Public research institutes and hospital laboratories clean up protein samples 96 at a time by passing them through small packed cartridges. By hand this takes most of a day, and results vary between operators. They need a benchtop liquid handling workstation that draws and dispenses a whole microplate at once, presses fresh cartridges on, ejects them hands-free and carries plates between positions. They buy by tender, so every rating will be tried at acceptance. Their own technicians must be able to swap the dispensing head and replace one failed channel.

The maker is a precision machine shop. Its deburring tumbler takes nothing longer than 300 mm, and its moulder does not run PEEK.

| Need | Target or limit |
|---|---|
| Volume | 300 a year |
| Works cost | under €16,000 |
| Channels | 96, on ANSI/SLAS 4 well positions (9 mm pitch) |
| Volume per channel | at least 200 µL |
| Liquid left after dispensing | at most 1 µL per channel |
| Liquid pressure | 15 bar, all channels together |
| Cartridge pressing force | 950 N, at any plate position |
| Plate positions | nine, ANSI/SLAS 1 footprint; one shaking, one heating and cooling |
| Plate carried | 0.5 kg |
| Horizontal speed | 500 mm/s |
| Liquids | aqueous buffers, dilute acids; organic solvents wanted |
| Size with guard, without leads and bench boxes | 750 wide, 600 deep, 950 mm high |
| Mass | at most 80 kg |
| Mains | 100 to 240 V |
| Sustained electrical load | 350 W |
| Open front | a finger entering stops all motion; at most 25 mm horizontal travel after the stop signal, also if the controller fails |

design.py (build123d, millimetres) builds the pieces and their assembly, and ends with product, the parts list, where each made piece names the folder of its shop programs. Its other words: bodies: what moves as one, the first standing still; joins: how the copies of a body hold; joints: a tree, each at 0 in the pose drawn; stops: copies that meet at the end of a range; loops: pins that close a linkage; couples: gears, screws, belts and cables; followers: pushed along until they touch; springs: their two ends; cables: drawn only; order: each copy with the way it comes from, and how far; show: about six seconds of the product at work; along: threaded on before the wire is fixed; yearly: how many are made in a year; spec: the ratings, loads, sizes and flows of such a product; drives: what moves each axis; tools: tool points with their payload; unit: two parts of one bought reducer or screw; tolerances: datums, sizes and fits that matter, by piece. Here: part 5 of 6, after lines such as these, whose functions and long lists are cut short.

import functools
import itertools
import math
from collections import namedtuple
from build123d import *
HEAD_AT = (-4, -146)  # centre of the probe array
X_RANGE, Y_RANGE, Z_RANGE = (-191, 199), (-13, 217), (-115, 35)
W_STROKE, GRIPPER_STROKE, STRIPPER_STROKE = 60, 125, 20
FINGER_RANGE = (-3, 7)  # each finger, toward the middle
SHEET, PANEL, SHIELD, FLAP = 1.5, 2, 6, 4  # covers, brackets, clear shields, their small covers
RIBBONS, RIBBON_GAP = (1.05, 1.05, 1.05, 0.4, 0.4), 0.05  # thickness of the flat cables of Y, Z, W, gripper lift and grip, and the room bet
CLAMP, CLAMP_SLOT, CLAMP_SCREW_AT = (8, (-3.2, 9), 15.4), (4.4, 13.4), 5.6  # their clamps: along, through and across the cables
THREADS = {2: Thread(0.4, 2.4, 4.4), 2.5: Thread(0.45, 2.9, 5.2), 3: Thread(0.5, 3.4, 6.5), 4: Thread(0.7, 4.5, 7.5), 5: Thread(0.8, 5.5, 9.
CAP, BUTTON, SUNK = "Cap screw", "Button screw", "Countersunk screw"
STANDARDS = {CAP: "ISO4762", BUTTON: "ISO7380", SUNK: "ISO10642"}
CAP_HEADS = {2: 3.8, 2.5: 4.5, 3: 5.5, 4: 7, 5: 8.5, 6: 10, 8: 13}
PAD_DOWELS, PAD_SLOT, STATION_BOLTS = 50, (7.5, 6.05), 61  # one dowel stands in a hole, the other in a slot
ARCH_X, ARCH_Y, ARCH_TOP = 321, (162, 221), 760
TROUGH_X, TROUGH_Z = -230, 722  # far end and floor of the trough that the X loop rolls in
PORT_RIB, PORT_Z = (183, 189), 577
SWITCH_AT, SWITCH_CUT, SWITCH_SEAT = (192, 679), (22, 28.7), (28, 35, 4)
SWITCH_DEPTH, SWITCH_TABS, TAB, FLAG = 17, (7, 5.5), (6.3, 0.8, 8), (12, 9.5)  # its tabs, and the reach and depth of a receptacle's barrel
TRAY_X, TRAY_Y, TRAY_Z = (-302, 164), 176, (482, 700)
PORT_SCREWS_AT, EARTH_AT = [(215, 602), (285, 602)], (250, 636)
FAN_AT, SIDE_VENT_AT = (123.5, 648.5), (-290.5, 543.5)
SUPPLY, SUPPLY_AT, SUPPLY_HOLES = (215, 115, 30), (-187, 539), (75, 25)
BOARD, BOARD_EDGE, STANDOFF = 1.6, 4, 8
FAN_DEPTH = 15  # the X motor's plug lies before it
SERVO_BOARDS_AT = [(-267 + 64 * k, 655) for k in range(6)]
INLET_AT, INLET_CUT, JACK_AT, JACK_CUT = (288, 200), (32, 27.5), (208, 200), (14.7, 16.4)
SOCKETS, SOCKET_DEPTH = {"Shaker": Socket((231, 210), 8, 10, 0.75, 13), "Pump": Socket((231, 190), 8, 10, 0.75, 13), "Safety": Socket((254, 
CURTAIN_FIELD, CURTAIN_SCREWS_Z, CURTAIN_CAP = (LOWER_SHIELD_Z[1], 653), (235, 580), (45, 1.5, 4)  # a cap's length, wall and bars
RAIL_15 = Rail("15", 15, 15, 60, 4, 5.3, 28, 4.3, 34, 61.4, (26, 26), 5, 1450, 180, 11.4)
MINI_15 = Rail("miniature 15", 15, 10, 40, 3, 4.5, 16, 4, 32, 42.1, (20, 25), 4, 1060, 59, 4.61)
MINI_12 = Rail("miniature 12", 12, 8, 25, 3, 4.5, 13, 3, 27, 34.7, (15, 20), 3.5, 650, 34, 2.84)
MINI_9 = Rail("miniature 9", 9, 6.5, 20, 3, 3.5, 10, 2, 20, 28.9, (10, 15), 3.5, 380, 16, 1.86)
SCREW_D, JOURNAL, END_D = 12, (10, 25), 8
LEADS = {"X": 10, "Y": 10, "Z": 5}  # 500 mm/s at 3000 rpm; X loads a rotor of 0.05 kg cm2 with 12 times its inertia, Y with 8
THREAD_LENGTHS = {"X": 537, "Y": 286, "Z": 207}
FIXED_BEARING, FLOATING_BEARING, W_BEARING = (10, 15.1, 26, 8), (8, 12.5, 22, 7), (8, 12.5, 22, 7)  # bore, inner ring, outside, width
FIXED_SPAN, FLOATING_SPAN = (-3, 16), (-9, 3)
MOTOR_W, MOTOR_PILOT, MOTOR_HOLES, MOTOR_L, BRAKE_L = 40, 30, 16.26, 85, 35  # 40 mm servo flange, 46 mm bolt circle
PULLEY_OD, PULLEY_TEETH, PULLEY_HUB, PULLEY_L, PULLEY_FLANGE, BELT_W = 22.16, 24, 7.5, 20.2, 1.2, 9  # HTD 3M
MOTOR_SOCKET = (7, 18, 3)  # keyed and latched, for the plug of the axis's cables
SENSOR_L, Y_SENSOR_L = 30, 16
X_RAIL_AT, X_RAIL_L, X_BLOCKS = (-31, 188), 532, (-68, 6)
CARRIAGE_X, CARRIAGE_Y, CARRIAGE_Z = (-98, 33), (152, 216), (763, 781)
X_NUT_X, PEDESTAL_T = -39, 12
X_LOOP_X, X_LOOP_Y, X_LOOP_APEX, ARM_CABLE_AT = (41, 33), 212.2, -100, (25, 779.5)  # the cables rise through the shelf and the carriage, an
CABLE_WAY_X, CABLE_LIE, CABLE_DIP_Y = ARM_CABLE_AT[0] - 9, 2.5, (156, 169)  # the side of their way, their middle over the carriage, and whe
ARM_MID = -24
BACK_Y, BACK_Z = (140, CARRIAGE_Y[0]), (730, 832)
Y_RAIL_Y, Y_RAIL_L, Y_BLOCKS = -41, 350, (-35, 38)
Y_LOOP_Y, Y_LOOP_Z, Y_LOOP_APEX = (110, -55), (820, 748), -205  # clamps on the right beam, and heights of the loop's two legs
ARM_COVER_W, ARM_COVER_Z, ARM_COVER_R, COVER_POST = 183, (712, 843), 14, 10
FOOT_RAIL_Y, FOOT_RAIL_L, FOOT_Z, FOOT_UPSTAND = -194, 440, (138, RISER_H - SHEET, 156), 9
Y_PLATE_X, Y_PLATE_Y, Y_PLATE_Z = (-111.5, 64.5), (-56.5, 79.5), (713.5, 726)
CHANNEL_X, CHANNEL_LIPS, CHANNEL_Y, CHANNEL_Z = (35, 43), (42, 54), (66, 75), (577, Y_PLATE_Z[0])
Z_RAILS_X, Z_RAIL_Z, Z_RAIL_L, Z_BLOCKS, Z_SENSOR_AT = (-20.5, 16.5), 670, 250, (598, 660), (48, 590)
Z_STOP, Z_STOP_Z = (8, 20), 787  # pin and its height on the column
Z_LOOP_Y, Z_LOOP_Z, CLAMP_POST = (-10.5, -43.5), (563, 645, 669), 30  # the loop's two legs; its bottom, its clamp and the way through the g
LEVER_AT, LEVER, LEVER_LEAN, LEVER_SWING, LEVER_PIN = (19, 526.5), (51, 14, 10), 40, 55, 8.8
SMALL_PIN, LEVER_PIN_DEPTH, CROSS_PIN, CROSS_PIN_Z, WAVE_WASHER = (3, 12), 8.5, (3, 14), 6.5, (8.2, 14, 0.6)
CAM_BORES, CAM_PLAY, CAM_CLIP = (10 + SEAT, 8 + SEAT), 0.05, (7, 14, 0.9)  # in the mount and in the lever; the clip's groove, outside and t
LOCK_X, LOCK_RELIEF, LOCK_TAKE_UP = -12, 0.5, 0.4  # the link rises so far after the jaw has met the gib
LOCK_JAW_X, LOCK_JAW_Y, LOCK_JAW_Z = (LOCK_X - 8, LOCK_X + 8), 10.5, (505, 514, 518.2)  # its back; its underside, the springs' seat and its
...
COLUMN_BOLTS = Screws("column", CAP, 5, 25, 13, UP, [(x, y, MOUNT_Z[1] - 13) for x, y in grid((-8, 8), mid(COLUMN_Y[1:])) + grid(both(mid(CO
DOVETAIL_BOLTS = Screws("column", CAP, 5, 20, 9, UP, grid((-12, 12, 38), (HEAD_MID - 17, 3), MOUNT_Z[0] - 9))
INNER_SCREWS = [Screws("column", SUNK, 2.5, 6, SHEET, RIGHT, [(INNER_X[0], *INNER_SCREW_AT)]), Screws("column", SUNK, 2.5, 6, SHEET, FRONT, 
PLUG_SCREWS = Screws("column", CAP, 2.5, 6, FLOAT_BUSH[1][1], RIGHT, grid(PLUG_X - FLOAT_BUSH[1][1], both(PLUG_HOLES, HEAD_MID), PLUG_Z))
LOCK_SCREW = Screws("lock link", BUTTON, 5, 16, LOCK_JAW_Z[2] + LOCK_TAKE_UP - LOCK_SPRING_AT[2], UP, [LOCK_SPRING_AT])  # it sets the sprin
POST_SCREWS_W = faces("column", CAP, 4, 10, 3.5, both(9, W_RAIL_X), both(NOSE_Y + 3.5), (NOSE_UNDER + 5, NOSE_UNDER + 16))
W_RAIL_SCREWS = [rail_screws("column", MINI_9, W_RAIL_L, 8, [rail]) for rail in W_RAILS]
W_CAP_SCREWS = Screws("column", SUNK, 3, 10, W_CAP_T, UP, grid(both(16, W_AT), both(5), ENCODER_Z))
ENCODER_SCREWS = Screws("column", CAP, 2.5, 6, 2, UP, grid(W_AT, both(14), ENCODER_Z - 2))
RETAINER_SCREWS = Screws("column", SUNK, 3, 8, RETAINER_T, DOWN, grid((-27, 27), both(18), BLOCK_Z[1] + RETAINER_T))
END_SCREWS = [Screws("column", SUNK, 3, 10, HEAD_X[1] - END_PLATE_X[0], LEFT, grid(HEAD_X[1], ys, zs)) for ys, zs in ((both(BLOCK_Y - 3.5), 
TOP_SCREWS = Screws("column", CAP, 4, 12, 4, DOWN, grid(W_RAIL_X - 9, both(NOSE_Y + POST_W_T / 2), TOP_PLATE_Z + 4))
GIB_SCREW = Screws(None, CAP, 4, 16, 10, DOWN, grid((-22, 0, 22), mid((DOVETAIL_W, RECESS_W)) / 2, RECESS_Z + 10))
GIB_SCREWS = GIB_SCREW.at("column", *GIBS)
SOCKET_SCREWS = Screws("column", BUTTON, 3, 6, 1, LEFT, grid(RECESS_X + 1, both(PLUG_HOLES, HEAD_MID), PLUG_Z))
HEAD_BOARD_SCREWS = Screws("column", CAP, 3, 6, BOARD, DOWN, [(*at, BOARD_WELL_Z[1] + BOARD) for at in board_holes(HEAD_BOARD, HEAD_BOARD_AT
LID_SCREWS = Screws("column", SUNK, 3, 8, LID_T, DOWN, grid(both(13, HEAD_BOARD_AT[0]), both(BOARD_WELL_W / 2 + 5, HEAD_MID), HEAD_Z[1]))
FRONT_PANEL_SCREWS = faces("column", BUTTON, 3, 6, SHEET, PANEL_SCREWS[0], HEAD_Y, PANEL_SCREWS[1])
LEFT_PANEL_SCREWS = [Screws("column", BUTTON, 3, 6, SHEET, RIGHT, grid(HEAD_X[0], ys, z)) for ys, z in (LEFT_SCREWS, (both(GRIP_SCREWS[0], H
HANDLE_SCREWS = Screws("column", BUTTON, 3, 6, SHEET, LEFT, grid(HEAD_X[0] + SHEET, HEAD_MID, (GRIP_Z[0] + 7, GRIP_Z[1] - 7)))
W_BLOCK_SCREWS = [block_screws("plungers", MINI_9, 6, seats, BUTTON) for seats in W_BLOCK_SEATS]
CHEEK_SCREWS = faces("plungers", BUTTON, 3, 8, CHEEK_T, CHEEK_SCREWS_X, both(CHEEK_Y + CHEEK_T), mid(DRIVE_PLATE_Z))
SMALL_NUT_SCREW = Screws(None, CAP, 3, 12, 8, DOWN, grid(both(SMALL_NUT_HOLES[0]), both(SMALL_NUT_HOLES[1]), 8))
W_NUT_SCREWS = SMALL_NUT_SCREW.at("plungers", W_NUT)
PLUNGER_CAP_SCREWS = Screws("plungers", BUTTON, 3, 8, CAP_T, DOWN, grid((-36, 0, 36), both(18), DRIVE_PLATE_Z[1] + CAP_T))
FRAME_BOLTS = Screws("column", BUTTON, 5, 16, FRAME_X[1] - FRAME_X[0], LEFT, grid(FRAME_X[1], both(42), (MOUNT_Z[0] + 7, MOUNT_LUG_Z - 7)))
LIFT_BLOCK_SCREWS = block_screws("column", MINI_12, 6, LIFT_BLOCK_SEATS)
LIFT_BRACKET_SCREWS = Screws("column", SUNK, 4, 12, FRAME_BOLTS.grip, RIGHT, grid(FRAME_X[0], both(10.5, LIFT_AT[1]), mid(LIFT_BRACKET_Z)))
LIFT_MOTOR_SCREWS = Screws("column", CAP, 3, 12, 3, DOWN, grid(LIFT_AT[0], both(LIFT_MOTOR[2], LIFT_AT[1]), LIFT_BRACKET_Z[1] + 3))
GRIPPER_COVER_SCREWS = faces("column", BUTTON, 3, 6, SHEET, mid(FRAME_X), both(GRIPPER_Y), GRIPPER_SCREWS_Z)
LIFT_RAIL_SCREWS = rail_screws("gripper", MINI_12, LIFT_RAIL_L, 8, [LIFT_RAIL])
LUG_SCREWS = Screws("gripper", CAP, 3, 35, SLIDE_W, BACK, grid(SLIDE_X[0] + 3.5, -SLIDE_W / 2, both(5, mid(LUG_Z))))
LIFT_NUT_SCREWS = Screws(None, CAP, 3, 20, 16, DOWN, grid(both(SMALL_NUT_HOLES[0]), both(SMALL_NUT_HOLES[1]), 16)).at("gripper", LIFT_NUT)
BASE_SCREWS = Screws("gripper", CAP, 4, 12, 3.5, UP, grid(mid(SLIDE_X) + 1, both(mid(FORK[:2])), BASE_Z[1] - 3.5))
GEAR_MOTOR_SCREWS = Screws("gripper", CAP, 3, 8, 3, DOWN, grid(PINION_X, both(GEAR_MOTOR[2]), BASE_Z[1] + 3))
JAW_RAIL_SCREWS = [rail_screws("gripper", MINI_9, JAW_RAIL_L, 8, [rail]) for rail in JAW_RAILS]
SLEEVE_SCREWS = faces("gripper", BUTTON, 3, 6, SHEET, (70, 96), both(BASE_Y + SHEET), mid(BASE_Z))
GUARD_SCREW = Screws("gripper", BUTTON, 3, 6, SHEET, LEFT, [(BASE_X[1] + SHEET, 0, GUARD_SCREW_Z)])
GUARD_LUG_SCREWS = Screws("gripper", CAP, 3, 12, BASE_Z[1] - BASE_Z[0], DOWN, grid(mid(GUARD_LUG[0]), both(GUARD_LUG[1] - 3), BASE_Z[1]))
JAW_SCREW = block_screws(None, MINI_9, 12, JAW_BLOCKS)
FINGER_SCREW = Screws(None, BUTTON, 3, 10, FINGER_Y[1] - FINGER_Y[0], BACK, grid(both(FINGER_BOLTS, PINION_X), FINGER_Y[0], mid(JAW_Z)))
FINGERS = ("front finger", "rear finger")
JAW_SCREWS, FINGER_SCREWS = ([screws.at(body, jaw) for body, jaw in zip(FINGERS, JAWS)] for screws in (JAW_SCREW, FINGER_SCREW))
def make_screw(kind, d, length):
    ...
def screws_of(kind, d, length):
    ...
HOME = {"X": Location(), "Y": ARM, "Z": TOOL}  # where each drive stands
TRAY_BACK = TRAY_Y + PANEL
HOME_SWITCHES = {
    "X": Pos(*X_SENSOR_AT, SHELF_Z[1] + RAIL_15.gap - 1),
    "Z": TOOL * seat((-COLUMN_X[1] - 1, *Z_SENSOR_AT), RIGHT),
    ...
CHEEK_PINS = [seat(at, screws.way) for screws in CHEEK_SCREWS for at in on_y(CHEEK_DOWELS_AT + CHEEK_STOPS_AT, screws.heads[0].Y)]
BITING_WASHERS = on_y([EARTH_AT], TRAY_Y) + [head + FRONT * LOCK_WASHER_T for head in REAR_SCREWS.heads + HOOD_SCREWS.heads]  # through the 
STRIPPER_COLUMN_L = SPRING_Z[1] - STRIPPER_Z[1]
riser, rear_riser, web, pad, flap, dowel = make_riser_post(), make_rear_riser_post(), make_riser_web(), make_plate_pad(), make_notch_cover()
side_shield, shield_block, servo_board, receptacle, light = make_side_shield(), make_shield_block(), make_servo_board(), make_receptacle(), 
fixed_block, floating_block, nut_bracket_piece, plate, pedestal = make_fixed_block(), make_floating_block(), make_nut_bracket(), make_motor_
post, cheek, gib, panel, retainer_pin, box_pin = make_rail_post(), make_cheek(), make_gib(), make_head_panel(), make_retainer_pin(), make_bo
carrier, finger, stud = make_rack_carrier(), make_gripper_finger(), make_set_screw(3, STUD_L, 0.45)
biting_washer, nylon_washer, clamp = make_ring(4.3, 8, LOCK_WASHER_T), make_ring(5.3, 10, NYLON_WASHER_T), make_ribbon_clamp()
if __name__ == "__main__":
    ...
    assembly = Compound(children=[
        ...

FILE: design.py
        *[TOOL * seat((x, way.Y * (STUD_L - STUD_REACH - FINGER_Y[1]), STUDS_AT[1]), way) * stud for way in (FRONT, BACK) for x in STUDS_AT[0]],  # Finger stud
        *[place * make_screw(BUTTON, 3, 6) for place in screws_of(BUTTON, 3, 6)],  # Button screw M3x6
        *[place * make_screw(BUTTON, 3, 8) for place in screws_of(BUTTON, 3, 8)],  # Button screw M3x8
        *[place * make_screw(BUTTON, 3, 10) for place in screws_of(BUTTON, 3, 10)],  # Button screw M3x10
        *[place * make_screw(BUTTON, 4, 5) for place in screws_of(BUTTON, 4, 5)],  # Button screw M4x5
        *[place * make_screw(BUTTON, 4, 8) for place in screws_of(BUTTON, 4, 8)],  # Button screw M4x8
        *[place * make_screw(BUTTON, 4, 10) for place in screws_of(BUTTON, 4, 10)],  # Button screw M4x10
        *[place * make_screw(BUTTON, 4, 12) for place in screws_of(BUTTON, 4, 12)],  # Button screw M4x12
        *[place * make_screw(BUTTON, 4, 16) for place in screws_of(BUTTON, 4, 16)],  # Button screw M4x16
        *[place * make_screw(BUTTON, 5, 12) for place in screws_of(BUTTON, 5, 12)],  # Button screw M5x12
        *[place * make_screw(BUTTON, 5, 16) for place in screws_of(BUTTON, 5, 16)],  # Button screw M5x16
        *[place * make_screw(CAP, 2.5, 6) for place in screws_of(CAP, 2.5, 6)],  # Cap screw M2.5x6
        *[place * make_screw(CAP, 3, 6) for place in screws_of(CAP, 3, 6)],  # Cap screw M3x6
        *[place * make_screw(CAP, 3, 8) for place in screws_of(CAP, 3, 8)],  # Cap screw M3x8
        *[place * make_screw(CAP, 3, 12) for place in screws_of(CAP, 3, 12)],  # Cap screw M3x12
        *[place * make_screw(CAP, 3, 16) for place in screws_of(CAP, 3, 16)],  # Cap screw M3x16
        *[place * make_screw(CAP, 3, 20) for place in screws_of(CAP, 3, 20)],  # Cap screw M3x20
        *[place * make_screw(CAP, 3, 35) for place in screws_of(CAP, 3, 35)],  # Cap screw M3x35
        *[place * make_screw(CAP, 4, 10) for place in screws_of(CAP, 4, 10)],  # Cap screw M4x10
        *[place * make_screw(CAP, 4, 12) for place in screws_of(CAP, 4, 12)],  # Cap screw M4x12
        *[place * make_screw(CAP, 4, 16) for place in screws_of(CAP, 4, 16)],  # Cap screw M4x16
        *[place * make_screw(CAP, 4, 20) for place in screws_of(CAP, 4, 20)],  # Cap screw M4x20
        *[place * make_screw(CAP, 4, 35) for place in screws_of(CAP, 4, 35)],  # Cap screw M4x35
        *[place * make_screw(CAP, 5, 16) for place in screws_of(CAP, 5, 16)],  # Cap screw M5x16
        *[place * make_screw(CAP, 5, 20) for place in screws_of(CAP, 5, 20)],  # Cap screw M5x20
        *[place * make_screw(CAP, 5, 25) for place in screws_of(CAP, 5, 25)],  # Cap screw M5x25
        *[place * make_screw(CAP, 5, 55) for place in screws_of(CAP, 5, 55)],  # Cap screw M5x55
        *[place * make_screw(CAP, 6, 16) for place in screws_of(CAP, 6, 16)],  # Cap screw M6x16
        *[place * make_screw(CAP, 6, 25) for place in screws_of(CAP, 6, 25)],  # Cap screw M6x25
        *[place * make_screw(CAP, 8, 30) for place in screws_of(CAP, 8, 30)],  # Cap screw M8x30
        *[place * make_screw(SUNK, 2.5, 6) for place in screws_of(SUNK, 2.5, 6)],  # Countersunk screw M2.5x6
        *[place * make_screw(SUNK, 3, 8) for place in screws_of(SUNK, 3, 8)],  # Countersunk screw M3x8
        *[place * make_screw(SUNK, 3, 10) for place in screws_of(SUNK, 3, 10)],  # Countersunk screw M3x10
        *[place * make_screw(SUNK, 3, 16) for place in screws_of(SUNK, 3, 16)],  # Countersunk screw M3x16
        *[place * make_screw(SUNK, 4, 12) for place in screws_of(SUNK, 4, 12)],  # Countersunk screw M4x12
        *[place * make_screw(SUNK, 4, 16) for place in screws_of(SUNK, 4, 16)],  # Countersunk screw M4x16
        *[place * make_screw(SUNK, 5, 20) for place in screws_of(SUNK, 5, 20)],  # Countersunk screw M5x20
        *[place * make_screw(SUNK, 6, 40) for place in screws_of(SUNK, 6, 40)],  # Countersunk screw M6x40
    ])


def each(name, *numbers):
    return [f"{name}-{k}" for k in numbers or (1,)]


def first(name, count):
    return each(name, *range(1, count + 1))


def xyz(point, frame=Location()):
    return [round(v, 3) + 0.0 for v in (frame * Pos(Vector(point))).position]


def thread(male, d, start, end, pitch=0):
    return {"male": male, "d": d, "pitch": pitch or THREADS[d].pitch, "from": xyz(start), "to": xyz(end)}


def sockets(d, points, way, depth, pitch=0):
    return [thread(False, d, at, Vector(at) + way * depth, pitch) for at in points]


def bought(name, material, finish, grams, threads=(), **more):
    return {"bought": name, "material": material, "finish": finish, "grams": grams, **({"threads": list(threads)} if threads else {}), **more}


def made(material, finish, *names, **more):
    return {name: {"folder": name.lower().replace(" ", "_"), "material": material, "finish": finish, **more} for name in names}


def guide(name, rail, length):
    unit = f"profile rail and carriage {rail.size}, standard, {length} long, {rail.kn} kN"
    threads = sockets(rail.screw, grid(both(rail.holes[0] / 2), both(rail.holes[1] / 2), rail.top), DOWN, rail.deep)
    return {name: bought(unit, "bearing steel", "ground steel", round(rail.per_metre * length / 1000)), f"{name} block": bought(unit, "bearing steel", "ground steel", rail.grams, threads)}


def ball_screw(axis):
    length, unit = THREAD_LENGTHS[axis], f"ball screw and nut {SCREW_D} x {LEADS[axis]}, thread {THREAD_LENGTHS[axis]} long, 3.8 kN"
    journal = thread(True, JOURNAL[0], (0, 0, FIXED_SPAN[1] - 1), (0, 0, JOURNAL[1]), 1)
    return {f"{axis} ball screw": bought(unit, "bearing steel", "bright steel", round(0.85 * length + 25), [journal]), f"{axis} ball nut": bought(unit, "bearing steel", "grey steel", 115)}


def bearing(name, unit, grams):
    return {f"{name} inner ring": bought(unit, "bearing steel", "bright steel", grams[0]), f"{name} outer ring": bought(unit, "bearing steel", "bright steel", grams[1])}


def hard_pin(d, length):
    return bought(f"hardened dowel pin {d} m6 x {length}, steel, ISO 8734", "hardened steel, 60 HRC", "ground steel", round(0.00616 * d * d * length, 1))


def switch_unit(length):
    return bought(f"inductive home switch M8 x 1 x {length}, 2 mm on all metals, 24 V, thread lock", "stainless steel", "stainless steel", 0.4 * length, [thread(True, 8, (0, 0, -2), (0, 0, -length), 1)])


def pulley_unit(name, flanges, grams):
    unit, hub = f"timing pulley HTD 3M, 24 teeth, 9 mm belt, bore 8, {flanges}", UP * PULLEY_HUB / 2
    return {
        name: bought(unit, "aluminium 6061", "aluminium", grams, [thread(False, 4, way * 4 + hub, way * 8 + hub) for way in (RIGHT, BACK)]),
        f"{name} set screws": bought(unit, "steel 45H", "black steel", 0.5, [thread(True, 4, way * 4 + hub, way * 7 + hub) for way in (RIGHT, BACK)]),
    }


def curtain_unit(name, screws):
    unit = f"safety light curtain {name}, {CURTAIN_FIELD[1] - CURTAIN_FIELD[0]} mm field, 14 mm resolution, 24 V"
    return {f"Light curtain {name}": bought(unit, "aluminium", "black paint", 400, sockets(4, [p + screws.way * screws.grip for p in screws.heads], screws.way, 10)), f"Curtain {name} cap": bought(unit, "zinc", "nickel", 17)}


def held(datums, *faces):
    """Faces that lie within 0.04 of their place."""
    return {"general": "ISO 2768-mK", "datums": [xyz(at) for at in datums], "features": [{"at": xyz(at), "place": 0.04} for at in faces]}


def put(copies, way=None, travel=0, **more):
    return {"put": copies, **({"from": xyz(way), "travel": travel} if way else {}), **more}


def fit(*sets, **more):
    """One step for each set of screws."""
    return [put(s.copies, -s.way, s.length + 12, **more) for s in sets]


def group(name, way, travel, *steps, **more):
    """Built aside, then put in as one."""
    return [{"group": name, "steps": list(steps)}, put([f"@{name}"], way, travel, **more)]


def lay_rail(rails, blocks, screws, size, seats, *shifts):
    """Rails go on with their blocks, which are slid aside for the screws under them."""
    steps, left = [put(rails + blocks, -screws.way, 60)], dict(zip(screws.copies, screws.heads))
    for shift in (Vector(), *shifts):
        free = [copy for copy, head in left.items() if all(abs((head - place.position - shift).dot(place.x_axis.direction)) > size.block_l / 2 + CAP_HEADS[size.screw] / 2 + 0.3 for place in seats)]
        if free:
            steps.append(put(free, -screws.way, screws.length + 12, **({"aside": {block: xyz(shift) for block in blocks}} if shift.length else {})))
        left = {copy: head for copy, head in left.items() if copy not in free}
    return steps


def out_of(axis):
    return DRIVES[axis].z_axis.direction


def bearings_in(axis):
    k, out = "XYZ".index(axis), out_of(axis)
    rings = [put(each("Fixed bearing inner ring", n) + each("Fixed bearing outer ring", n), out, 30) for n in (2 * k + 1, 2 * k + 2)]
    return [*rings, put(each("Motor plate", k) if k else each("X motor plate"), out, 20), *fit(PLATE_SCREWS[axis])]


def motor_in(axis):
    k = "XYZ".index(axis)
    motor = each("Z servo motor") + each("Z servo motor shaft") if axis == "Z" else each("Servo motor", k + 1) + each("Servo motor shaft", k + 1)
    return [put(motor, -out_of(axis), 130 if axis == "Z" else 30), *fit(MOTOR_SCREWS[axis])]


def pulley_of(name, axis):
    k = "XYZ".index(axis) + 1
    return each(name, k) + each(f"{name} set screws", k)


def home_switch(axis):
    return ones("Y home switch") if axis == "Y" else each("Home switch", list(HOME_SWITCHES).index(axis) + 1)


def belt_on(axis):
    k, out = "XYZ".index(axis), out_of(axis)
    pulleys = [put(pulley_of(name, axis), out, 30) for name in ("Pulley", "Motor pulley")]
    return [put(each("Lock nut", k + 1), out, 40), *pulleys, put(each("Belt", k) if k else each("X belt"), in_place="wound")]


def screw_drive(axis, bracket):
    """The whole drive of X or Y, built on the bench."""
    k, out = "XY".index(axis) + 1, out_of(axis)
    return [
        put(each("Fixed bearing block", k)), *bearings_in(axis), *motor_in(axis),
        *group(f"{axis} screw", -out, 60, put(each(f"{axis} ball screw") + each(f"{axis} ball nut")), put(bracket, out, 400), *fit(NUT_SCREWS[axis])),
        *belt_on(axis),
        put(each("Floating bearing inner ring", k) + each("Floating bearing outer ring", k), -out, 20), put(each("Circlip", k), -out, 10), put(each("Floating bearing block", k), -out, 20),
    ]


def turning(axis):
    k = "XYZ".index(axis)
    far = each("Floating bearing inner ring", k + 1) + each("Circlip", k + 1) if axis != "Z" else []
    shaft = each("Servo motor shaft", k + 1) if axis != "Z" else each("Z servo motor shaft")
    return {
        f"{axis} screw": each(f"{axis} ball screw") + each("Fixed bearing inner ring", 2 * k + 1, 2 * k + 2) + each("Lock nut", k + 1) + pulley_of("Pulley", axis) + far,
        f"{axis} motor": shaft + pulley_of("Motor pulley", axis),
    }


def standing(axis):
    k = "XYZ".index(axis)
    return each("Fixed bearing outer ring", 2 * k + 1, 2 * k + 2) + each("Motor plate", k) + each("Belt", k) + home_switch(axis)


def ones(*names):
    return [f"{name}-1" for name in names]


def pins_of(name):
    k = list(PINS).index(name)
    return each("Dowel", len(DOWELS_AT) + k + 1) + each("Diamond pin", k + 2)


def pin(name):
    return put(pins_of(name), PINS[name].way, 20)


def clamp_of(name):
    return each("Cable clamp", list(CLAMPS).index(name) + 1)


def clamp_on(name):
    return [put(clamp_of(name), -CLAMP_SCREWS[name].way, 20), *fit(CLAMP_SCREWS[name])]


def jaw_rails_on():
    """Each pair of blocks is slid to the middle in turn, for the screws under it."""
    screws = [(copy, head.Y) for rail in JAW_RAIL_SCREWS for copy, head in zip(rail.copies, rail.heads)]
    steps = [put(first("Finger rail", 2) + first("Finger rail block", 4), DOWN, 30), put([copy for copy, y in screws if abs(y) < 1], DOWN, 20)]
    for blocks, way in zip((each("Finger rail block", 1, 2), each("Finger rail block", 3, 4)), (BACK, FRONT)):
        steps.append(put([copy for copy, y in screws if y * way.Y < -1], DOWN, 20, aside={block: xyz(way * (-JAW_BLOCK_Y - 2)) for block in blocks}))
    return steps


def body(name, *copies):
    pins = [copy for joint_name, pair in PINS.items() if pair.body == name for copy in pins_of(joint_name)]
    clamps = [copy for place, (holder, _) in CLAMPS.items() if holder == name for copy in clamp_of(place)]
    return {name: [*copies, *pins, *clamps, *(copy for screws in SCREW_SETS if screws.body == name for copy in screws.copies)]}


def joint(name, kind, on, moves, at, axis, span=None, frame=TOOL, **more):
    return {"name": name, "type": kind, "on": on, "moves": moves, "at": xyz(at, frame), "axis": xyz(axis), **({"range": list(span)} if span else {}), **more}


PLATE, SHEET_ALLOY, PROFILE = "aluminium 6061-T6", "aluminium 5052-H32", "aluminium 6063-T6"
GREY, LIGHT_GREY, WHITE, SLATE, BLACK = "#77777a paint", "#8d8d90 paint", "#e8e8f0 paint", "#666b78 anodised aluminium", "#202022 paint"
SERVO = "brushless servo motor 40 mm, 24 V, 100 W, 0.32 N m, 3000 rpm, with keyed socket, RS-422 encoder"
BRAKE_SERVO = SERVO + " and 0.35 N m power-off brake"
MOTOR_THREADS = sockets(4, [(p.X, p.Y, 0) for p in MOTOR_SCREW.heads], DOWN, 10)
SMALL_NUT_THREADS = sockets(3, [(p.X, p.Y, 0) for p in SMALL_NUT_SCREW.heads], DOWN, SMALL_NUT_FLANGE[2])
STATION_THREADS = sockets(4, grid(both(STATION_BOLTS), 0, 0), UP, 9)
PLUG_UNIT = "floating blind-mate plug with funnel and two bushes, 26 poles, D-sub 15 shell, 3 A a pole, 12 A on four"
W_SCREW_UNIT, W_MOTOR = "ball screw and nut 8 x 2 with motor journal, thread 86 long, 2.2 kN", "frameless brushless servo motor 40 x 24, 24 V, 0.3 N m, with Hall sensors"
LIFT_UNIT = "brushless servo motor 26 mm, 24 V, 0.05 N m, with keyed socket, RS-422 encoder, 0.04 N m power-off brake and ball screw 8 x 2, 170 long"
GRIP_UNIT = "planetary gear motor 22 mm, 24 V, 0.25 N m, 90 rpm, with keyed socket, RS-422 encoder and power-off brake"
SHAKER_UNIT, ENCODER_UNIT = "orbital microplate shaker, 24 V 15 W", "optical kit encoder 22 mm, bore 4, 1000 lines, hub with set screw"
STOP_UNIT, HUB_UNIT = "emergency stop pendant with latching mushroom button, two channels", "safety hub for a light curtain and a stop button, two force-guided relays, 24 V 3 A"
COUNT = len(PROBES)
Y_BLOCKS_ON_ARM = [Pos(0, HEAD_AT[1]) * place for place in Y_BLOCK_SEATS]
GRIP_TURN = math.degrees(1 / PITCH_R)  # degrees of the pinion for a millimetre of each finger


def lead(d, finish, *runs):
    """A cable round corners, with bends of three diameters. A run is a body and its corners; between two bodies the cable rolls in a loop."""
    corners = [(name, (FRAMES.get(name, TOOL) * Pos(at)).position) for name, *points in runs for at in points]
    ways = [(b - a).normalized() for (_, a), (_, b) in zip(corners, corners[1:])]
    through = [(*corners[0], ways[0])]
    for (before, a), (name, at), (after, b), way_in, way_out in zip(corners, corners[1:], corners[2:], ways, ways[1:]):
        reach = min(3.2 * d * math.tan(math.radians(way_in.get_angle(way_out)) / 2), 0.49 * (at - a).length, 0.49 * (b - at).length)
        through += [(name, at - way_in * reach, way_in)] * (before == name) + [(name, at + way_out * reach, way_out)] * (after == name)
    through.append((*corners[-1], ways[-1]))
    return {"d": d, "finish": finish, "through": [[name, xyz(at), xyz(way)] for name, at, way in through]}


def loose(d, finish, *points):
    """A cable that lies in a smooth line through the points."""
    points = [Vector(at) for at in points]
    ways = [((b - at).normalized() + (at - a).normalized()).normalized() for a, at, b in zip(points, points[1:], points[2:])]
    return {"d": d, "finish": finish, "through": [["frame", xyz(at), xyz(way)] for at, way in zip(points, [(points[1] - points[0]).normalized(), *ways, (points[-1] - points[-2]).normalized()])]}


def coil(at, radius, heights, start, turns):
    count = round(8 * turns)
    return [(at[0] + radius * math.cos(math.radians(start + 45 * k)), at[1] + radius * math.sin(math.radians(start + 45 * k)), heights[0] + (heights[1] - heights[0]) * k / count) for k in range(count + 1)]


def on_board(at, spot, y=TRAY_Y + STANDOFF + BOARD + 6):
    return (at[0] + spot[0], y, at[1] + spot[1])


def jumper(d, finish, start, end, y, *between):
    """From plug to plug, in a plane behind the boards."""
    return lead(d, finish, ("frame", start, (start[0], y, start[2]), *on_y(between, y), (end[0], y, end[2]), end))


def branch(k, plug):
    """The pairs of an axis's cable that leave it at the motor plug, for another plug of the servo board."""
    start, end = (on_board(SERVO_BOARDS_AT[k], spot) for spot in (plug, MOTOR_PLUG))
    return jumper(3, SIGNAL, start, end, 205)


def layer(k):
    """Where an axis's flat cables lie in the stack."""
    return (sum(RIBBONS[: k - 1]) - sum(RIBBONS[k:])) / 2 + RIBBON_GAP * (k - 3)


def to_arm(k, *runs):
    """From a servo board through the shelf and round the X loop."""
    (x, y, z), s, (rise, clamp), back, (side, high) = on_board(SERVO_BOARDS_AT[k], MOTOR_PLUG), layer(k), X_LOOP_X, X_LOOP_Y, ARM_CABLE_AT
    low, top, over = TROUGH_Z + CLAMP_SLOT[0] / 2 - s, CARRIAGE_Z[0] - CLAMP_SLOT[0] / 2 + s, CARRIAGE_Z[1] + CABLE_LIE - s
    dip = [(side, back, over), (side, CABLE_DIP_Y[1], over), (side, CABLE_DIP_Y[0], high - s)]
    out = [(x, back, z + s)] if x < rise else [(x, y + 6, z + s), (rise - 12, y + 6, z + s), (rise - 12, back, z + s)]
    start = ("frame", (x, y, z + s), *out, (rise - s, back, z + s), (rise - s, back, low), (X_LOOP_APEX, back, low))
    return lead(RIBBONS[k - 1], SIGNAL, start, ("arm", (X_LOOP_APEX - HEAD_AT[0], back, top), (clamp - s, back, top), (clamp - s, back, over), *dip, *runs[0]), *runs[1:])

def to_carriage(k, *runs):
    """And on round the Y loop, which lies along the right beam, and down through the Y carriage."""
    (x, high), (top, low), s, rise = ARM_CABLE_AT, Y_LOOP_Z, layer(k), ARM_RISE_Y
    turn = Y_LOOP_APEX + (top - low) / 2
    along = [(x, rise - s, high - s), (RIBBON_X, rise - s, top - s), (RIBBON_X, turn, top - s)]
    return to_arm(k, along, ("carriage", (RIBBON_X, turn - HEAD_AT[1], low + s), (RIBBON_X, Z_LOOP_Y[0] + s, low + s), *runs[0]), *runs[1:])


def to_column(k, *runs):
    """And on round the Z loop, and up through the clamp on its post."""
    (down, up), (bottom, _, top), s = Z_LOOP_Y, Z_LOOP_Z, layer(k)
    turn = bottom + (down - up) / 2
    return to_carriage(k, [(RIBBON_X, down + s, turn)], ("column", (RIBBON_X, up - s, turn), (RIBBON_X, up - s, top), *runs[0]), *runs[1:])


def to_socket(name, x):
    """Up behind the deck and inside the right leg."""
    end, y = SOCKETS[name].at
    return [(x - 75, 212, 22), (x - 40, 238, 90), (x, 229, 170), (x, 216, 250), (x, 205, 440), (x - 8, y, 500), (end + 4, y, 532), (end, y, PORT_Z - 22), (end, y, PORT_Z - 12)]


def into(case, at, way):
    """The last two points of a lead that enters a case on the bench, from the way that its wall faces."""
    return [(case * Pos(Vector(at) + way * out)).position for out in (30, 0)]


CORD, SIGNAL, RED, EARTH = "black rubber", "#8a8a8c plastic", "#b02820 plastic", "#9ab020 plastic"
EARTH_LUG = (EARTH_AT[0], TRAY_Y + 3, EARTH_AT[1] + 13)
MOTOR_PLUG, ENCODER_PLUG, SUPPLY_PLUG, BUS_PLUGS, HOME_PLUG = (0, 39), (26, -26.5), (-24, -7.5), ((-9, -40), (9, -40)), (-25, -28)
TERMINALS = [(SUPPLY_AT[0] + SUPPLY[0] / 2 - 9.5, TRAY_BACK + 24, SUPPLY_AT[1] + z) for z in (38, 28, 18, -10, -30)]  # L, N, earth, 0 V, 24 V
MAINS_X, INLET_Z, LIVE = ARCH_X - SWITCH_SEAT[2] - SWITCH_DEPTH - FLAG[1], PORT_Z + 30, ("#6b4423 plastic", "#2a4fb0 plastic")
MAINS_Y, MAINS_Z = both(SWITCH_TABS[1], SWITCH_AT[0]), both(SWITCH_TABS[0] + FLAG[0], SWITCH_AT[1])  # the barrels of the four receptacles
SOCKET_Z, ARM_RISE_Y = PORT_Z - PANEL + SOCKET_DEPTH, BACK_Y[0] - 4
X_PLUG, Y_PLUG, Z_PLUG = ((MOTORS[axis] * Pos(0, 0, 1 - MOTOR_SOCKET[2] - MOTOR_L - BRAKE_L * (axis == "Z"))).position for axis in DRIVES)
LIFT_PLUG = (LIFT_AT[0], LIFT_AT[1] - LIFT_MOTOR[0] / 2 + 2 - MOTOR_SOCKET[2], LIFT_BRACKET_Z[1] + LIFT_MOTOR[1] - LIFT_SOCKET_DOWN)
PORT_LEADS = [((44, -14), (*JACK_AT, PORT_Z + 26)), ((24, -44), (*SOCKETS["Shaker"].at, SOCKET_Z)), ((42, -44), (*SOCKETS["Pump"].at, SOCKET_Z)), *zip(((-35, -44), (-52, -44)), grid(both(2, SOCKETS["Safety"].at[0]), SOCKETS["Safety"].at[1], SOCKET_Z))]
HEAD_WAY_X, HEAD_PLUGS_Y, HEAD_PLUG_Z, OVER_BOARD = mid(LEAD_SLOT_X), both(6.5, HEAD_MID), BOARD_WELL_Z[1] + BOARD + 2.1, PLUG_Z + 1.7
W_COILS, LIFT_TURN = STATOR_Z + STATOR[2] + END_TURNS, LIFT_LOOP_Z[1] - (LIFT_LOOP_Y - Z_LOOP_Y[1]) / 2

product = {
    "name": "Bravo liquid handling robot with AssayMAP syringe head and gripper",
    "yearly": 300,
    "pieces": {
        **made("aluminium A356", GREY, "Arch"),
        **made(PLATE, LIGHT_GREY, "Deck", "Guard bracket", "Left guard bracket", "Shield block", "Tie bar", "Tie bar foot", "Head mount"),
        **made(PROFILE, LIGHT_GREY, "Riser post", "Rear riser post", "Guard post", "Left guard post"),
        **made(SHEET_ALLOY, LIGHT_GREY, "Riser web"),
        **made(PLATE, SLATE, "Plate pad", "Hand grip", "Head lock"),
        **made(SHEET_ALLOY, WHITE, "Top cover", "Arm cover", inside=BLACK),
        **made(SHEET_ALLOY, WHITE, "Rear cover", "Nose plate", "Z cover", "Inner Z cover", "Head panel", "Head side panel", "Head lid", "Gripper cover", "Gripper sleeve"),
        **made(PLATE, WHITE, "Head end plate"),
        **made(SHEET_ALLOY, "aluminium", "Board tray", "Port panel", "Pinion guard", "Cheek", "Plunger cap", "Barrel retainer", "Foot shim"),
        **made(SHEET_ALLOY, "black anodised aluminium", "X belt guard", "Y belt guard"),
        **made("acrylic", "clear", "Upper shield", "Lower shield", "Sill", "Side shield", "Rear shield", "Notch cover"),
        **made("FR4", "green plastic", "Servo board", "Controller board", "Head board"),
        **made(PLATE, "black anodised aluminium", "Pedestal", "Fixed bearing block", "Floating bearing block", "Nut bracket", "Y nut bracket", "X motor plate", "Motor plate", "X carriage", "Arm back plate", "Left beam", "Right beam"),
        **made(PLATE, "aluminium", "Y carriage", "Z bridge", "Z channel", "Z column", "Dovetail", "Syringe block", "Drive plate", "Rail post", "Bearing cap", "Head top plate", "Gib", "Stripper plate"),
        **made(PLATE, "aluminium", "Gripper frame", "Lift motor bracket", "Gripper slide", "Lift lug", "Gripper base", "Guard lug", "Rack carrier"),
        **made("stainless steel 304", "stainless steel", "Gripper finger"),
        **made("stainless steel 420", "stainless steel", "Lock cam", "Lock link", "Lock jaw"),
        **made("brass C360", "brass", "Pinion"),
        "Stripper spring": {"folder": "stripper_spring", "material": "stainless steel 304", "finish": "stainless steel"},
        "Probe": {"folder": "probe", "material": "PPSU", "finish": "#b9a27c plastic", "threads": [thread(True, PROBE_THREAD[0], (0, 0, PROBE_FLANGE), (0, 0, PROBE_FLANGE + PROBE_THREAD[2]), PROBE_THREAD[1])]},
        # On the moving links the screws are set with medium thread locker; none touches the acrylic
        **{s.name: {"bought": f"{STANDARDS[s.kind]} M{s.d:g}x{s.length:g}", "finish": "stainless steel"} for s in SCREW_SETS},
        "Dowel": {"bought": "ISO2338 6x16"},
        "Diamond pin": bought("diamond dowel pin 6 m6 x 16, ground", "steel", "ground steel", 3),
        "Earth lug": bought("ring terminal M4 for the earth stud, crimped, 2.5 mm2", "copper", "tin", 1.2),
        "Earth lock washer": bought("serrated lock washer DIN 6798 A 4.3", "stainless steel", "stainless steel", 0.2),
        "Shield washer": {"bought": "NYLON M5"},
        "Lock stop pin": hard_pin(*SMALL_PIN),
        "Lock cross pin": hard_pin(*CROSS_PIN),
        "Cam clip": {"bought": f"DIN6799 {CAM_CLIP[0]}"},
        "Lock spring": bought("stack of 7 disc springs DIN 2093 A, 12.5 x 6.2 x 0.7, 660 N, in series, free length 7", "spring steel", "black steel", 3.6),
        "Cheek dowel": hard_pin(*CHEEK_PIN),
        "Finger dowel": hard_pin(*SMALL_PIN),
        "Z stop pin": hard_pin(*Z_STOP),
        "Lift stop pin": hard_pin(*LIFT_STOP),
        "W stop screw": {"bought": f"ISO4026 M3x{W_STOP_L}"},
        "Plunger screw": {"bought": "ISO4026 M3x4"},
        "Cable clamp": bought("hinged flat cable clamp for one M3 screw, rubber-lined, 13.4 x 4.4 inside", "PA66", "black plastic", 1),
        "Clamp standoff": bought(f"hexagon spacer M3 x {CLAMP_POST}, male and female, brass", "brass", "nickel", 6.4, [thread(True, 3, (0, 0, 0), (0, 0, -6)), thread(False, 3, (0, 0, CLAMP_POST), (0, 0, CLAMP_POST - 10))]),
        "X buffer": bought("solid polyurethane buffer 14 x 14, 95 Shore A", "polyurethane rubber", "#b8501c plastic", 2.4),
        "Y buffer": bought("solid polyurethane buffer 10 x 8, 90 Shore A", "polyurethane rubber", "#b8501c plastic", 0.7),
        "Wave washer": bought("wave spring washer 8 x 14 x 0.15, for 8 mm shaft, 25 N", "spring steel", "black steel", 0.1, flexible=True),
        "Board standoff": {"bought": f"STANDOFF M3x{STANDOFF}"},
        "Bumper": {"bought": "FOOT 8x3"},
        "Pinion set screw": {"bought": "ISO4026 M3x3"},
        "Finger stud": bought(f"cone point set screw ISO 4027 M3 x {STUD_L}, thread lock", "stainless steel", "stainless steel", 0.4, [thread(True, 3, (0, 0, 0), (0, 0, 1.4 - STUD_L))]),
        "Stripper column": bought(f"shoulder screw, shoulder 4 x {STRIPPER_COLUMN_L}, thread M3 x 4, thread lock", "stainless steel", "stainless steel", 6.3, [thread(True, 3, (0, 0, -STRIPPER_COLUMN_L), (0, 0, -STRIPPER_COLUMN_L - 4))]),
        "Cover standoff": bought("hexagon spacer M3 x 10, male and female, brass", "brass", "nickel", 2.2, [thread(True, 3, (0, 0, 0), (0, 0, -6)), thread(False, 3, (0, 0, COVER_POST), (0, 0, COVER_POST - 6))]),
        "Circlip": bought("shaft circlip DIN 471 8 x 0.8, groove 7.6 x 0.9", "spring steel", "black steel", 0.2, flexible=True),
        "Lock nut": bought("bearing lock nut M10 x 1, 16 across flats, thread lock", "steel", "black steel", 8, [thread(False, JOURNAL[0], (0, 0, 0), (0, 0, 8), 1)]),
        "W lock nut": bought("bearing lock nut M8 x 0.75, 13 across flats, thread lock", "steel", "black steel", 3.2, [thread(False, W_BEARING[0], (0, 0, 0), (0, 0, 4.5), 0.75)]),
        **guide("X rail", RAIL_15, X_RAIL_L), **guide("Foot rail", MINI_15, FOOT_RAIL_L), **guide("Y rail", MINI_15, Y_RAIL_L), **guide("Z rail", MINI_12, Z_RAIL_L),
        **guide("W rail", MINI_9, W_RAIL_L), **guide("Lift rail", MINI_12, LIFT_RAIL_L), **guide("Finger rail", MINI_9, JAW_RAIL_L),
        **ball_screw("X"), **ball_screw("Y"), **ball_screw("Z"),
        **bearing("Fixed bearing", "angular contact ball bearing 7000, 10 x 26 x 8, of a matched and preloaded pair", (6, 13)), **bearing("Floating bearing", "BEARING 608", (4, 8)),
        **bearing("W bearing", "angular contact ball bearing 708, 8 x 22 x 7, of a matched and preloaded pair", (4, 8)),
        "Servo motor": bought(SERVO, "steel and copper", "black paint", 480, MOTOR_THREADS),
        "Servo motor shaft": bought(SERVO, "steel", "bright steel", 17),
        "Z servo motor": bought(BRAKE_SERVO, "steel and copper", "black paint", 700, MOTOR_THREADS),
        "Z servo motor shaft": bought(BRAKE_SERVO, "steel", "bright steel", 17),
        **pulley_unit("Pulley", "two flanges", 14.3), **pulley_unit("Motor pulley", "no flanges", 13.2),
        "X belt": bought("timing belt HTD 3M, 3 mm pitch, 9 wide, endless, 312 long, 104 teeth", "rubber", "black rubber", 7, flexible=True),
        "Belt": bought("timing belt HTD 3M, 3 mm pitch, 9 wide, endless, 162 long, 54 teeth", "rubber", "black rubber", 4, flexible=True),
        "Home switch": switch_unit(SENSOR_L),
        "Y home switch": switch_unit(Y_SENSOR_L),
        "W ball screw": bought(W_SCREW_UNIT, "bearing steel", "bright steel", 100, [thread(True, W_BEARING[0], (0, 0, ENCODER_Z), (0, 0, W_BEARING_Z + 1), 0.75)]),
        "W ball nut": bought(W_SCREW_UNIT, "bearing steel", "grey steel", 19, SMALL_NUT_THREADS),
        "W stator": bought(W_MOTOR, "laminated silicon steel and copper", "copper", 153),
        "W rotor": bought(W_MOTOR, "steel ring with neodymium magnets", "nickel", 48.5),
        "W encoder": bought(ENCODER_UNIT, "PC", "black plastic", 6),
        "W encoder disc": bought(ENCODER_UNIT, "aluminium", "aluminium", 1, sockets(DISC_SCREW[0], [(-DISC_BORE / 2, 0, DISC_SCREW_Z)], LEFT, 2)),
        "W encoder set screw": bought(ENCODER_UNIT, "steel 45H", "black steel", 0.06, [thread(True, DISC_SCREW[0], (0, 0, 0), (0, 0, -DISC_SCREW[1]))]),
        "Glass barrel": bought("precision-bore glass tube 4 x 2.3 x 71", "glass", "clear", 1.4),
        "Plunger": bought("gas-tight syringe plunger 2.3 x 112.5, conical PTFE tip", "stainless steel and PTFE", "stainless steel", 2.4),
        "Tip box pin": bought("spring pin M4 x 14, pin 2.5, with rest position, thread lock", "stainless steel", "stainless steel", 1.5, [thread(True, 4, (0, 0, 0), (0, 0, 14))]),
        "Retainer pin": bought("index plunger M8x1, tapered pin 4, travel 5, with rest position", "stainless steel", "stainless steel", 14, [thread(True, 8, (0, 0, 0), (0, 0, -18), 1)]),
        "Head plug": bought(PLUG_UNIT, "steel and PBT", "nickel", 9),
        "Plug bush": bought(PLUG_UNIT, "brass", "nickel", 0.13),
        "Head socket": bought("blind-mate socket, 26 poles, D-sub 15 shell, 3 A a pole, 12 A on four", "steel and PBT", "nickel", 9),
        "Lift motor": bought(LIFT_UNIT, "steel and copper", "black paint", 215),
        "Lift ball screw": bought(LIFT_UNIT, "bearing steel", "bright steel", 75),
        "Lift ball nut": bought(LIFT_UNIT, "bearing steel", "grey steel", 19, SMALL_NUT_THREADS),
        "Grip motor": bought(GRIP_UNIT, "steel and copper", "bright steel", 150),
        "Grip motor shaft": bought(GRIP_UNIT, "steel", "bright steel", 4),
        "Power supply": bought("enclosed power supply 100-240 V AC to 24 V 14.6 A, 350 W, 29 A peak for 5 s", "aluminium", "aluminium", 760, sockets(4, grid(both(SUPPLY_HOLES[0]), both(SUPPLY_HOLES[1]), 0), UP, 4)),
        "Fan": bought(f"fan 80 x {FAN_DEPTH}, 24 V 2 W, with threaded corners", "PBT", "black plastic", 60, sockets(4, [(p.X - FAN_AT[0], p.Z - FAN_AT[1], 0) for p in FAN_SCREWS.heads], UP, 10)),
        "Mains switch": bought("rocker switch 31 x 25, snap-in, 2-pole, 250 V 16 A", "PA66", "black plastic", 14.5),
        "Mains inlet": bought("IEC appliance inlet C14, 10 A, with fuse T5A, snap-in, 2 mm panel", "PA6", "black plastic", 17),
        "Switch receptacle": bought("fully insulated flag receptacle 6.3 x 0.8, crimped, 1.5 mm2", "brass and PA66", "#3050b0 plastic", 1.1),
        "Mains wire clip": bought("push-mount cable clip, snap-in, 2 mm panel", "PA66", "#e8e8e0 plastic", 0.6),
        "Network jack": bought("RJ45 panel coupler, snap-in", "ABS", "black plastic", 8),
        **{
            f"{name} socket": bought(f"circular panel socket M{socket.size}, {poles}", "brass and PA66", "nickel", grams, [thread(True, socket.thread, (0, 0, 0), (0, 0, -SOCKET_DEPTH), socket.pitch)])
            for (name, socket), poles, grams in zip(SOCKETS.items(), ("4 poles, 4 A", "3 poles, 4 A", "8 poles, 2 A"), (7, 7, 18))
        },

        **{
            name: bought(f"panel nut M{socket.thread} x {socket.pitch}, {socket.flats} across flats", "brass", "nickel", grams, [thread(False, socket.thread, (0, 0, 0), (0, 0, 3), socket.pitch)])
            for name, socket, grams in (("Socket nut", SOCKETS["Shaker"], 1.7), ("Safety socket nut", SOCKETS["Safety"], 2.8))
        },
        "Status light": bought("LED light bar 11 x 42, 24 V 0.5 W", "PC", "#dfe6f5 plastic", 6),
        **curtain_unit("sender", CURTAIN_SCREWS[0]), **curtain_unit("receiver", CURTAIN_SCREWS[1]),
        "Orbital shaker": bought(SHAKER_UNIT, "aluminium", "#d6d0b8 paint", 1400, STATION_THREADS),
        "Shaker corner": bought(SHAKER_UNIT, "POM", "#2448a0 plastic", 4),
        "Shaker clamp": bought(SHAKER_UNIT, "POM", "#2448a0 plastic", 4),
        "Shaker control": bought("speed control box for the shaker, 24 V", "ABS", "black plastic", 160),
        "Stop hub": bought(HUB_UNIT, "steel", "#d8d8dc paint", 450),
        "Hub terminal": bought(HUB_UNIT, "PA66", "#3f9a58 plastic", 4),
        "Stop pendant": bought(STOP_UNIT, "ABS", "#e8e8f0 plastic", 190),
        "Stop button": bought(STOP_UNIT, "PA66", "#c0201c plastic", 25),
        "Thermal station": bought("Peltier microplate station, 4 to 110 C, with its own controller", "aluminium", "#4a4c54 paint", 1500, STATION_THREADS),
        "Thermal station plug": bought("circular cable plug M12, 12 V 12 A and sensor pair, straight", "PA66 and brass", "black plastic", 23),
    },
    "bodies": {
        "frame": ones("Deck"),
        **body("arm", *ones("X carriage", "Arm back plate", "Left beam", "Right beam", "Arm cover", "Tie bar", "Nose plate", "Tie bar foot", "Foot shim", "Y belt guard", "Foot rail block", "X ball nut", "Nut bracket"), *first("X rail block", 2), *first("Y rail", 2), *first("Cover standoff", 4),
               *first("Y buffer", 3), *first("X buffer", 2), *standing("Y"), "Fixed bearing block-2", "Floating bearing block-2", "Floating bearing outer ring-2", "Servo motor-2"),
        **body("carriage", *ones("Y carriage", "Z bridge", "Z channel", "Z cover", "Y ball nut", "Y nut bracket", "Z servo motor"), *first("Y rail block", 4), *first("Z rail block", 4), *first("Bumper", 2), *standing("Z"), "Z stop pin-2"),
        **body("column", *ones("Z column", "Inner Z cover", "Head mount", "Dovetail", "Head plug", "Wave washer", "Lock stop pin", "Z ball nut"), "Nut bracket-2", *first("Z rail", 2), *first("Plug bush", 2),
               *ones("Syringe block", "Barrel retainer", "W stator", "Bearing cap", "W encoder", "Head end plate", "Head top plate", "Head board", "Head socket", "Head lid", "Head side panel", "Hand grip"),
               *first("Probe", COUNT), *first("Glass barrel", COUNT), *first("Tip box pin", 4), *first("Stripper spring", 4), *(copy for name in ("Rail post", "W rail", "W bearing outer ring", "Gib", "Head panel", "Retainer pin", "Lift rail block") for copy in first(name, 2)),
               *ones("Gripper frame", "Lift motor bracket", "Lift motor", "Gripper cover", "Z stop pin", "Lift stop pin", "Clamp standoff"), *home_switch("W"), *home_switch("gripper lift")),
        **body("plungers", *ones("Drive plate", "Plunger cap", "W ball nut"), *first("Cheek", 2), *first("Cheek dowel", len(CHEEK_PINS)), *first("W stop screw", 2), *first("W rail block", 4), *first("Plunger", COUNT), *first("Plunger screw", COUNT)),
        **body("gripper", *ones("Gripper slide", "Lift rail", "Lift lug", "Lift ball nut", "Gripper base", "Gripper sleeve", "Pinion guard", "Guard lug", "Grip motor"), *first("Finger rail", 2), "Bumper-3", *home_switch("grip")),
        **body(FINGERS[0], *ones("Rack carrier", "Gripper finger"), *(copy for name in ("Finger rail block", "Finger stud", "Finger dowel") for copy in each(name, 1, 2))),
        **body(FINGERS[1], "Rack carrier-2", "Gripper finger-2", *(copy for name in ("Finger rail block", "Finger stud", "Finger dowel") for copy in each(name, 3, 4))),
        **turning("X"), **turning("Y"), **turning("Z"),
        "W screw": [*ones("W ball screw", "W rotor", "W lock nut", "W encoder disc", "W encoder set screw"), *first("W bearing inner ring", 2)],
        "lift screw": ones("Lift ball screw"),
        "pinion": ones("Pinion", "Grip motor shaft", "Pinion set screw"),
        "stripper": ones("Stripper plate") + first("Stripper column", 4),
        "lock": ones("Head lock", "Lock cam", "Lock cross pin", "Cam clip"),
        **body("lock link", *ones("Lock link", "Lock spring")),
        "lock jaw": ones("Lock jaw"),
    },
    "joins": [
        *([dowel, "Deck-1", "press"] for dowel in first("Dowel", len(DOWELS_AT)) + ones("Diamond pin")),
        *([copy, f"{pair.piece}-1", "press"] for name, pair in PINS.items() for copy in pins_of(name)),
        *([standoff, "Board tray-1", "press"] for standoff in first("Board standoff", len(BOARD_POSTS_AT))),
        *([port, "Port panel-1", "snap"] for port in ones("Mains inlet", "Network jack", "Mains wire clip")),
        ["Mains switch-1", "Arch-1", "snap"],
        *([flag, "Mains switch-1", "press"] for flag in first("Switch receptacle", 4)),
        *([light, "Arch-1", "glue"] for light in first("Status light", 2)),
        *([bumper, on, "glue"] for bumper, on in zip(first("Bumper", 3), ("Z channel-1", "Z channel-1", "Gripper slide-1"))),
        *([buffer, on, "glue"] for buffer, on in zip(first("Y buffer", 3), ("Fixed bearing block-2", "Tie bar-1", "Tie bar-1"))),
        *([buffer, "X carriage-1", "glue"] for buffer in first("X buffer", 2)),
        *([barrel, probe, "glue"] for barrel, probe in zip(first("Glass barrel", COUNT), first("Probe", COUNT))),  # potted to one syringe
        ["Sill-1", "Lower shield-1", "glue"],
        ["Nose plate-1", "Tie bar-1", "glue"],
        ["W stator-1", "Syringe block-1", "glue"],
        ["W rotor-1", "W ball screw-1", "glue"],
        *([pin, on, "press"] for pin, on in zip(ones("Lock stop pin", "Lift stop pin") + first("Z stop pin", 2), ones("Head mount", "Gripper frame", "Z column", "Z channel"))),
        *([pin, f"Rack carrier-{k // 2 + 1}", "press"] for k, pin in enumerate(first("Finger dowel", 4))),
        *([pin, f"Cheek-{k // 4 + 1}", "press"] for k, pin in enumerate(first("Cheek dowel", len(CHEEK_PINS)))),
        *([pin, "Drive plate-1", "press"] for pin in each("Cheek dowel", 1, 2, 5, 6)),
        ["Lock cross pin-1", "Head lock-1", "press"],
        ["Cam clip-1", "Lock cam-1", "snap"],
    ],
    "joints": [
        joint("X", "slide", "frame", "arm", (X_NUT_X, X_RAIL_AT[1], CARRIAGE_Z[0]), RIGHT, X_RANGE, ARM),
        joint("Y", "slide", "arm", "carriage", (ARM_MID, 0, Y_PLATE_Z[1]), BACK, Y_RANGE),
        joint("Z", "slide", "carriage", "column", (0, CHANNEL_Y[0], mid(Z_BLOCKS)), UP, Z_RANGE),
        joint("W", "slide", "column", "plungers", (W_RAIL_X, 0, mid(W_BLOCKS)), UP, (0, W_STROKE)),
        joint("gripper lift", "slide", "column", "gripper", (FRAME_X[1], 0, mid(LIFT_BLOCKS)), UP, (-GRIPPER_STROKE, 0)),
        joint("grip", "hinge", "gripper", "pinion", (PINION_X, 0, mid(PINION_Z)), UP, [round(mm * GRIP_TURN, 1) for mm in FINGER_RANGE]),
        *(joint(name, "slide", "gripper", name, (PINION_X, way.Y * JAW_BLOCK_Y, JAW_Z[1]), way, FINGER_RANGE) for name, way in zip(FINGERS, (BACK, FRONT))),
        *(joint(f"{axis} {name}", "hinge", HOLDERS[axis], f"{axis} {name}", place[axis].position, out_of(axis), frame=HOME[axis]) for axis in DRIVES for name, place in (("screw", DRIVES), ("motor", MOTORS))),
        joint("W screw", "hinge", "column", "W screw", (W_AT, 0, NOSE_UNDER), UP),
        joint("lift screw", "hinge", "column", "lift screw", (*LIFT_AT, LIFT_BRACKET_Z[1]), UP),
        joint("stripper", "slide", "column", "stripper", (0, 0, SPRING_Z[0]), UP, (-STRIPPER_STROKE, 0)),
        joint("head lock", "hinge", "column", "lock", LEVER_SEAT.position, LEFT, (0, LEVER_SWING), holds_by=["Wave washer-1", "Head lock-1"]),
        joint("lock link", "slide", "column", "lock link", (LOCK_X, *LEVER_AT), UP, (-LOCK_LIFT, 0.01)),
        joint("lock jaw", "slide", "column", "lock jaw", (*LOCK_SPRING_AT[:2], LOCK_JAW_Z[1]), UP, (round(LOCK_TAKE_UP - LOCK_LIFT, 2), 0)),
    ],
    "stops": [
        {"joint": "W", "at": 0, "between": ["W stop screw-1", "Barrel retainer-1"]},
        {"joint": "stripper", "at": 0, "between": ["Stripper column-1", "Barrel retainer-1"]},
        {"joint": "stripper", "at": -STRIPPER_STROKE, "between": ["Stripper column-1", "Syringe block-1"]},
        {"joint": "lock jaw", "at": 0, "between": ["Lock jaw-1", "Gib-1"]},
        *({"joint": "head lock", "at": end, "between": ["Head lock-1", "Lock stop pin-1"]} for end in (0, LEVER_SWING)),
    ],
    "couples": [
        *({"follows": f"{axis} screw", "drive": axis, "ratio": -360 / LEADS[axis], "between": ones(f"{axis} ball screw", f"{axis} ball nut"), "unit": True} for axis in DRIVES),
        *({"follows": f"{axis} motor", "drive": f"{axis} screw", "between": each("Motor pulley", k + 1) + each("Pulley", k + 1), "belt": f"Belt-{k}" if k else "X belt-1"} for k, axis in enumerate(DRIVES)),
        {"follows": "W screw", "drive": "W", "ratio": -180, "between": ones("W ball screw", "W ball nut"), "unit": True},
        {"follows": "lift screw", "drive": "gripper lift", "ratio": -180, "between": ones("Lift ball screw", "Lift ball nut"), "unit": True},
        *({"follows": name, "drive": "grip", "ratio": 1 / GRIP_TURN, "between": [carrier, "Pinion-1"]} for name, carrier in zip(FINGERS, first("Rack carrier", 2))),
    ],
    "loops": [{"between": ["lock link", "lock"], "type": "slot", "at": xyz((LOCK_X, CAM_CENTRE.Y, CAM_CENTRE.Z), TOOL), "axis": xyz(LEFT), "along": xyz(BACK)}],
    "followers": [
        {"joint": "stripper", "between": ["Stripper plate-1", "Gripper finger-1"], "toward": 1},  # the gripper works the stripper
        {"joint": "lock jaw", "between": ["Lock jaw-1", "Lock link-1"], "toward": 1},
    ],
    "springs": [
        *({"copy": copy, "from": ["column", xyz((*at, SPRING_Z[0]), TOOL)], "to": ["stripper", xyz((*at, SPRING_Z[1]), TOOL)]} for copy, at in zip(first("Stripper spring", 4), STRIPPER_POSTS)),
        {"copy": "Lock spring-1", "from": ["lock link", xyz(LOCK_SPRING_AT, TOOL)], "to": ["lock jaw", xyz((*LOCK_SPRING_AT[:2], LOCK_JAW_Z[1]), TOOL)]},
    ],
    "drives": [
        {"joint": "X", "by": ones("Servo motor", "Servo motor shaft"), "rated": 180, "peak": 535, "speed": 500, "brake": False},
        {"joint": "Y", "by": ["Servo motor-2", "Servo motor shaft-2"], "rated": 180, "peak": 535, "speed": 500, "brake": False},
        {"joint": "Z", "by": ones("Z servo motor", "Z servo motor shaft"), "rated": 360, "peak": 1070, "speed": 200, "brake": True},
        {"joint": "W", "by": ones("W stator", "W rotor"), "rated": 840, "peak": 1200, "speed": 120, "brake": False},
        {"joint": "gripper lift", "by": ones("Lift motor", "Lift ball screw"), "rated": 140, "peak": 420, "speed": 130, "brake": True},
        {"joint": "grip", "by": ones("Grip motor", "Grip motor shaft"), "rated": 0.25, "peak": 0.5, "speed": 540, "brake": True},
    ],
    "tools": [
        {"on": "Syringe block-1", "at": xyz((0, 0, BLOCK_Z[0]), TOOL), "payload_kg": 0.1},
        {"on": "Gripper finger-1", "at": xyz((mid(STUDS_AT[0]), FINGER_Y[1], STUDS_AT[1]), TOOL), "payload_kg": 0.5},
    ],
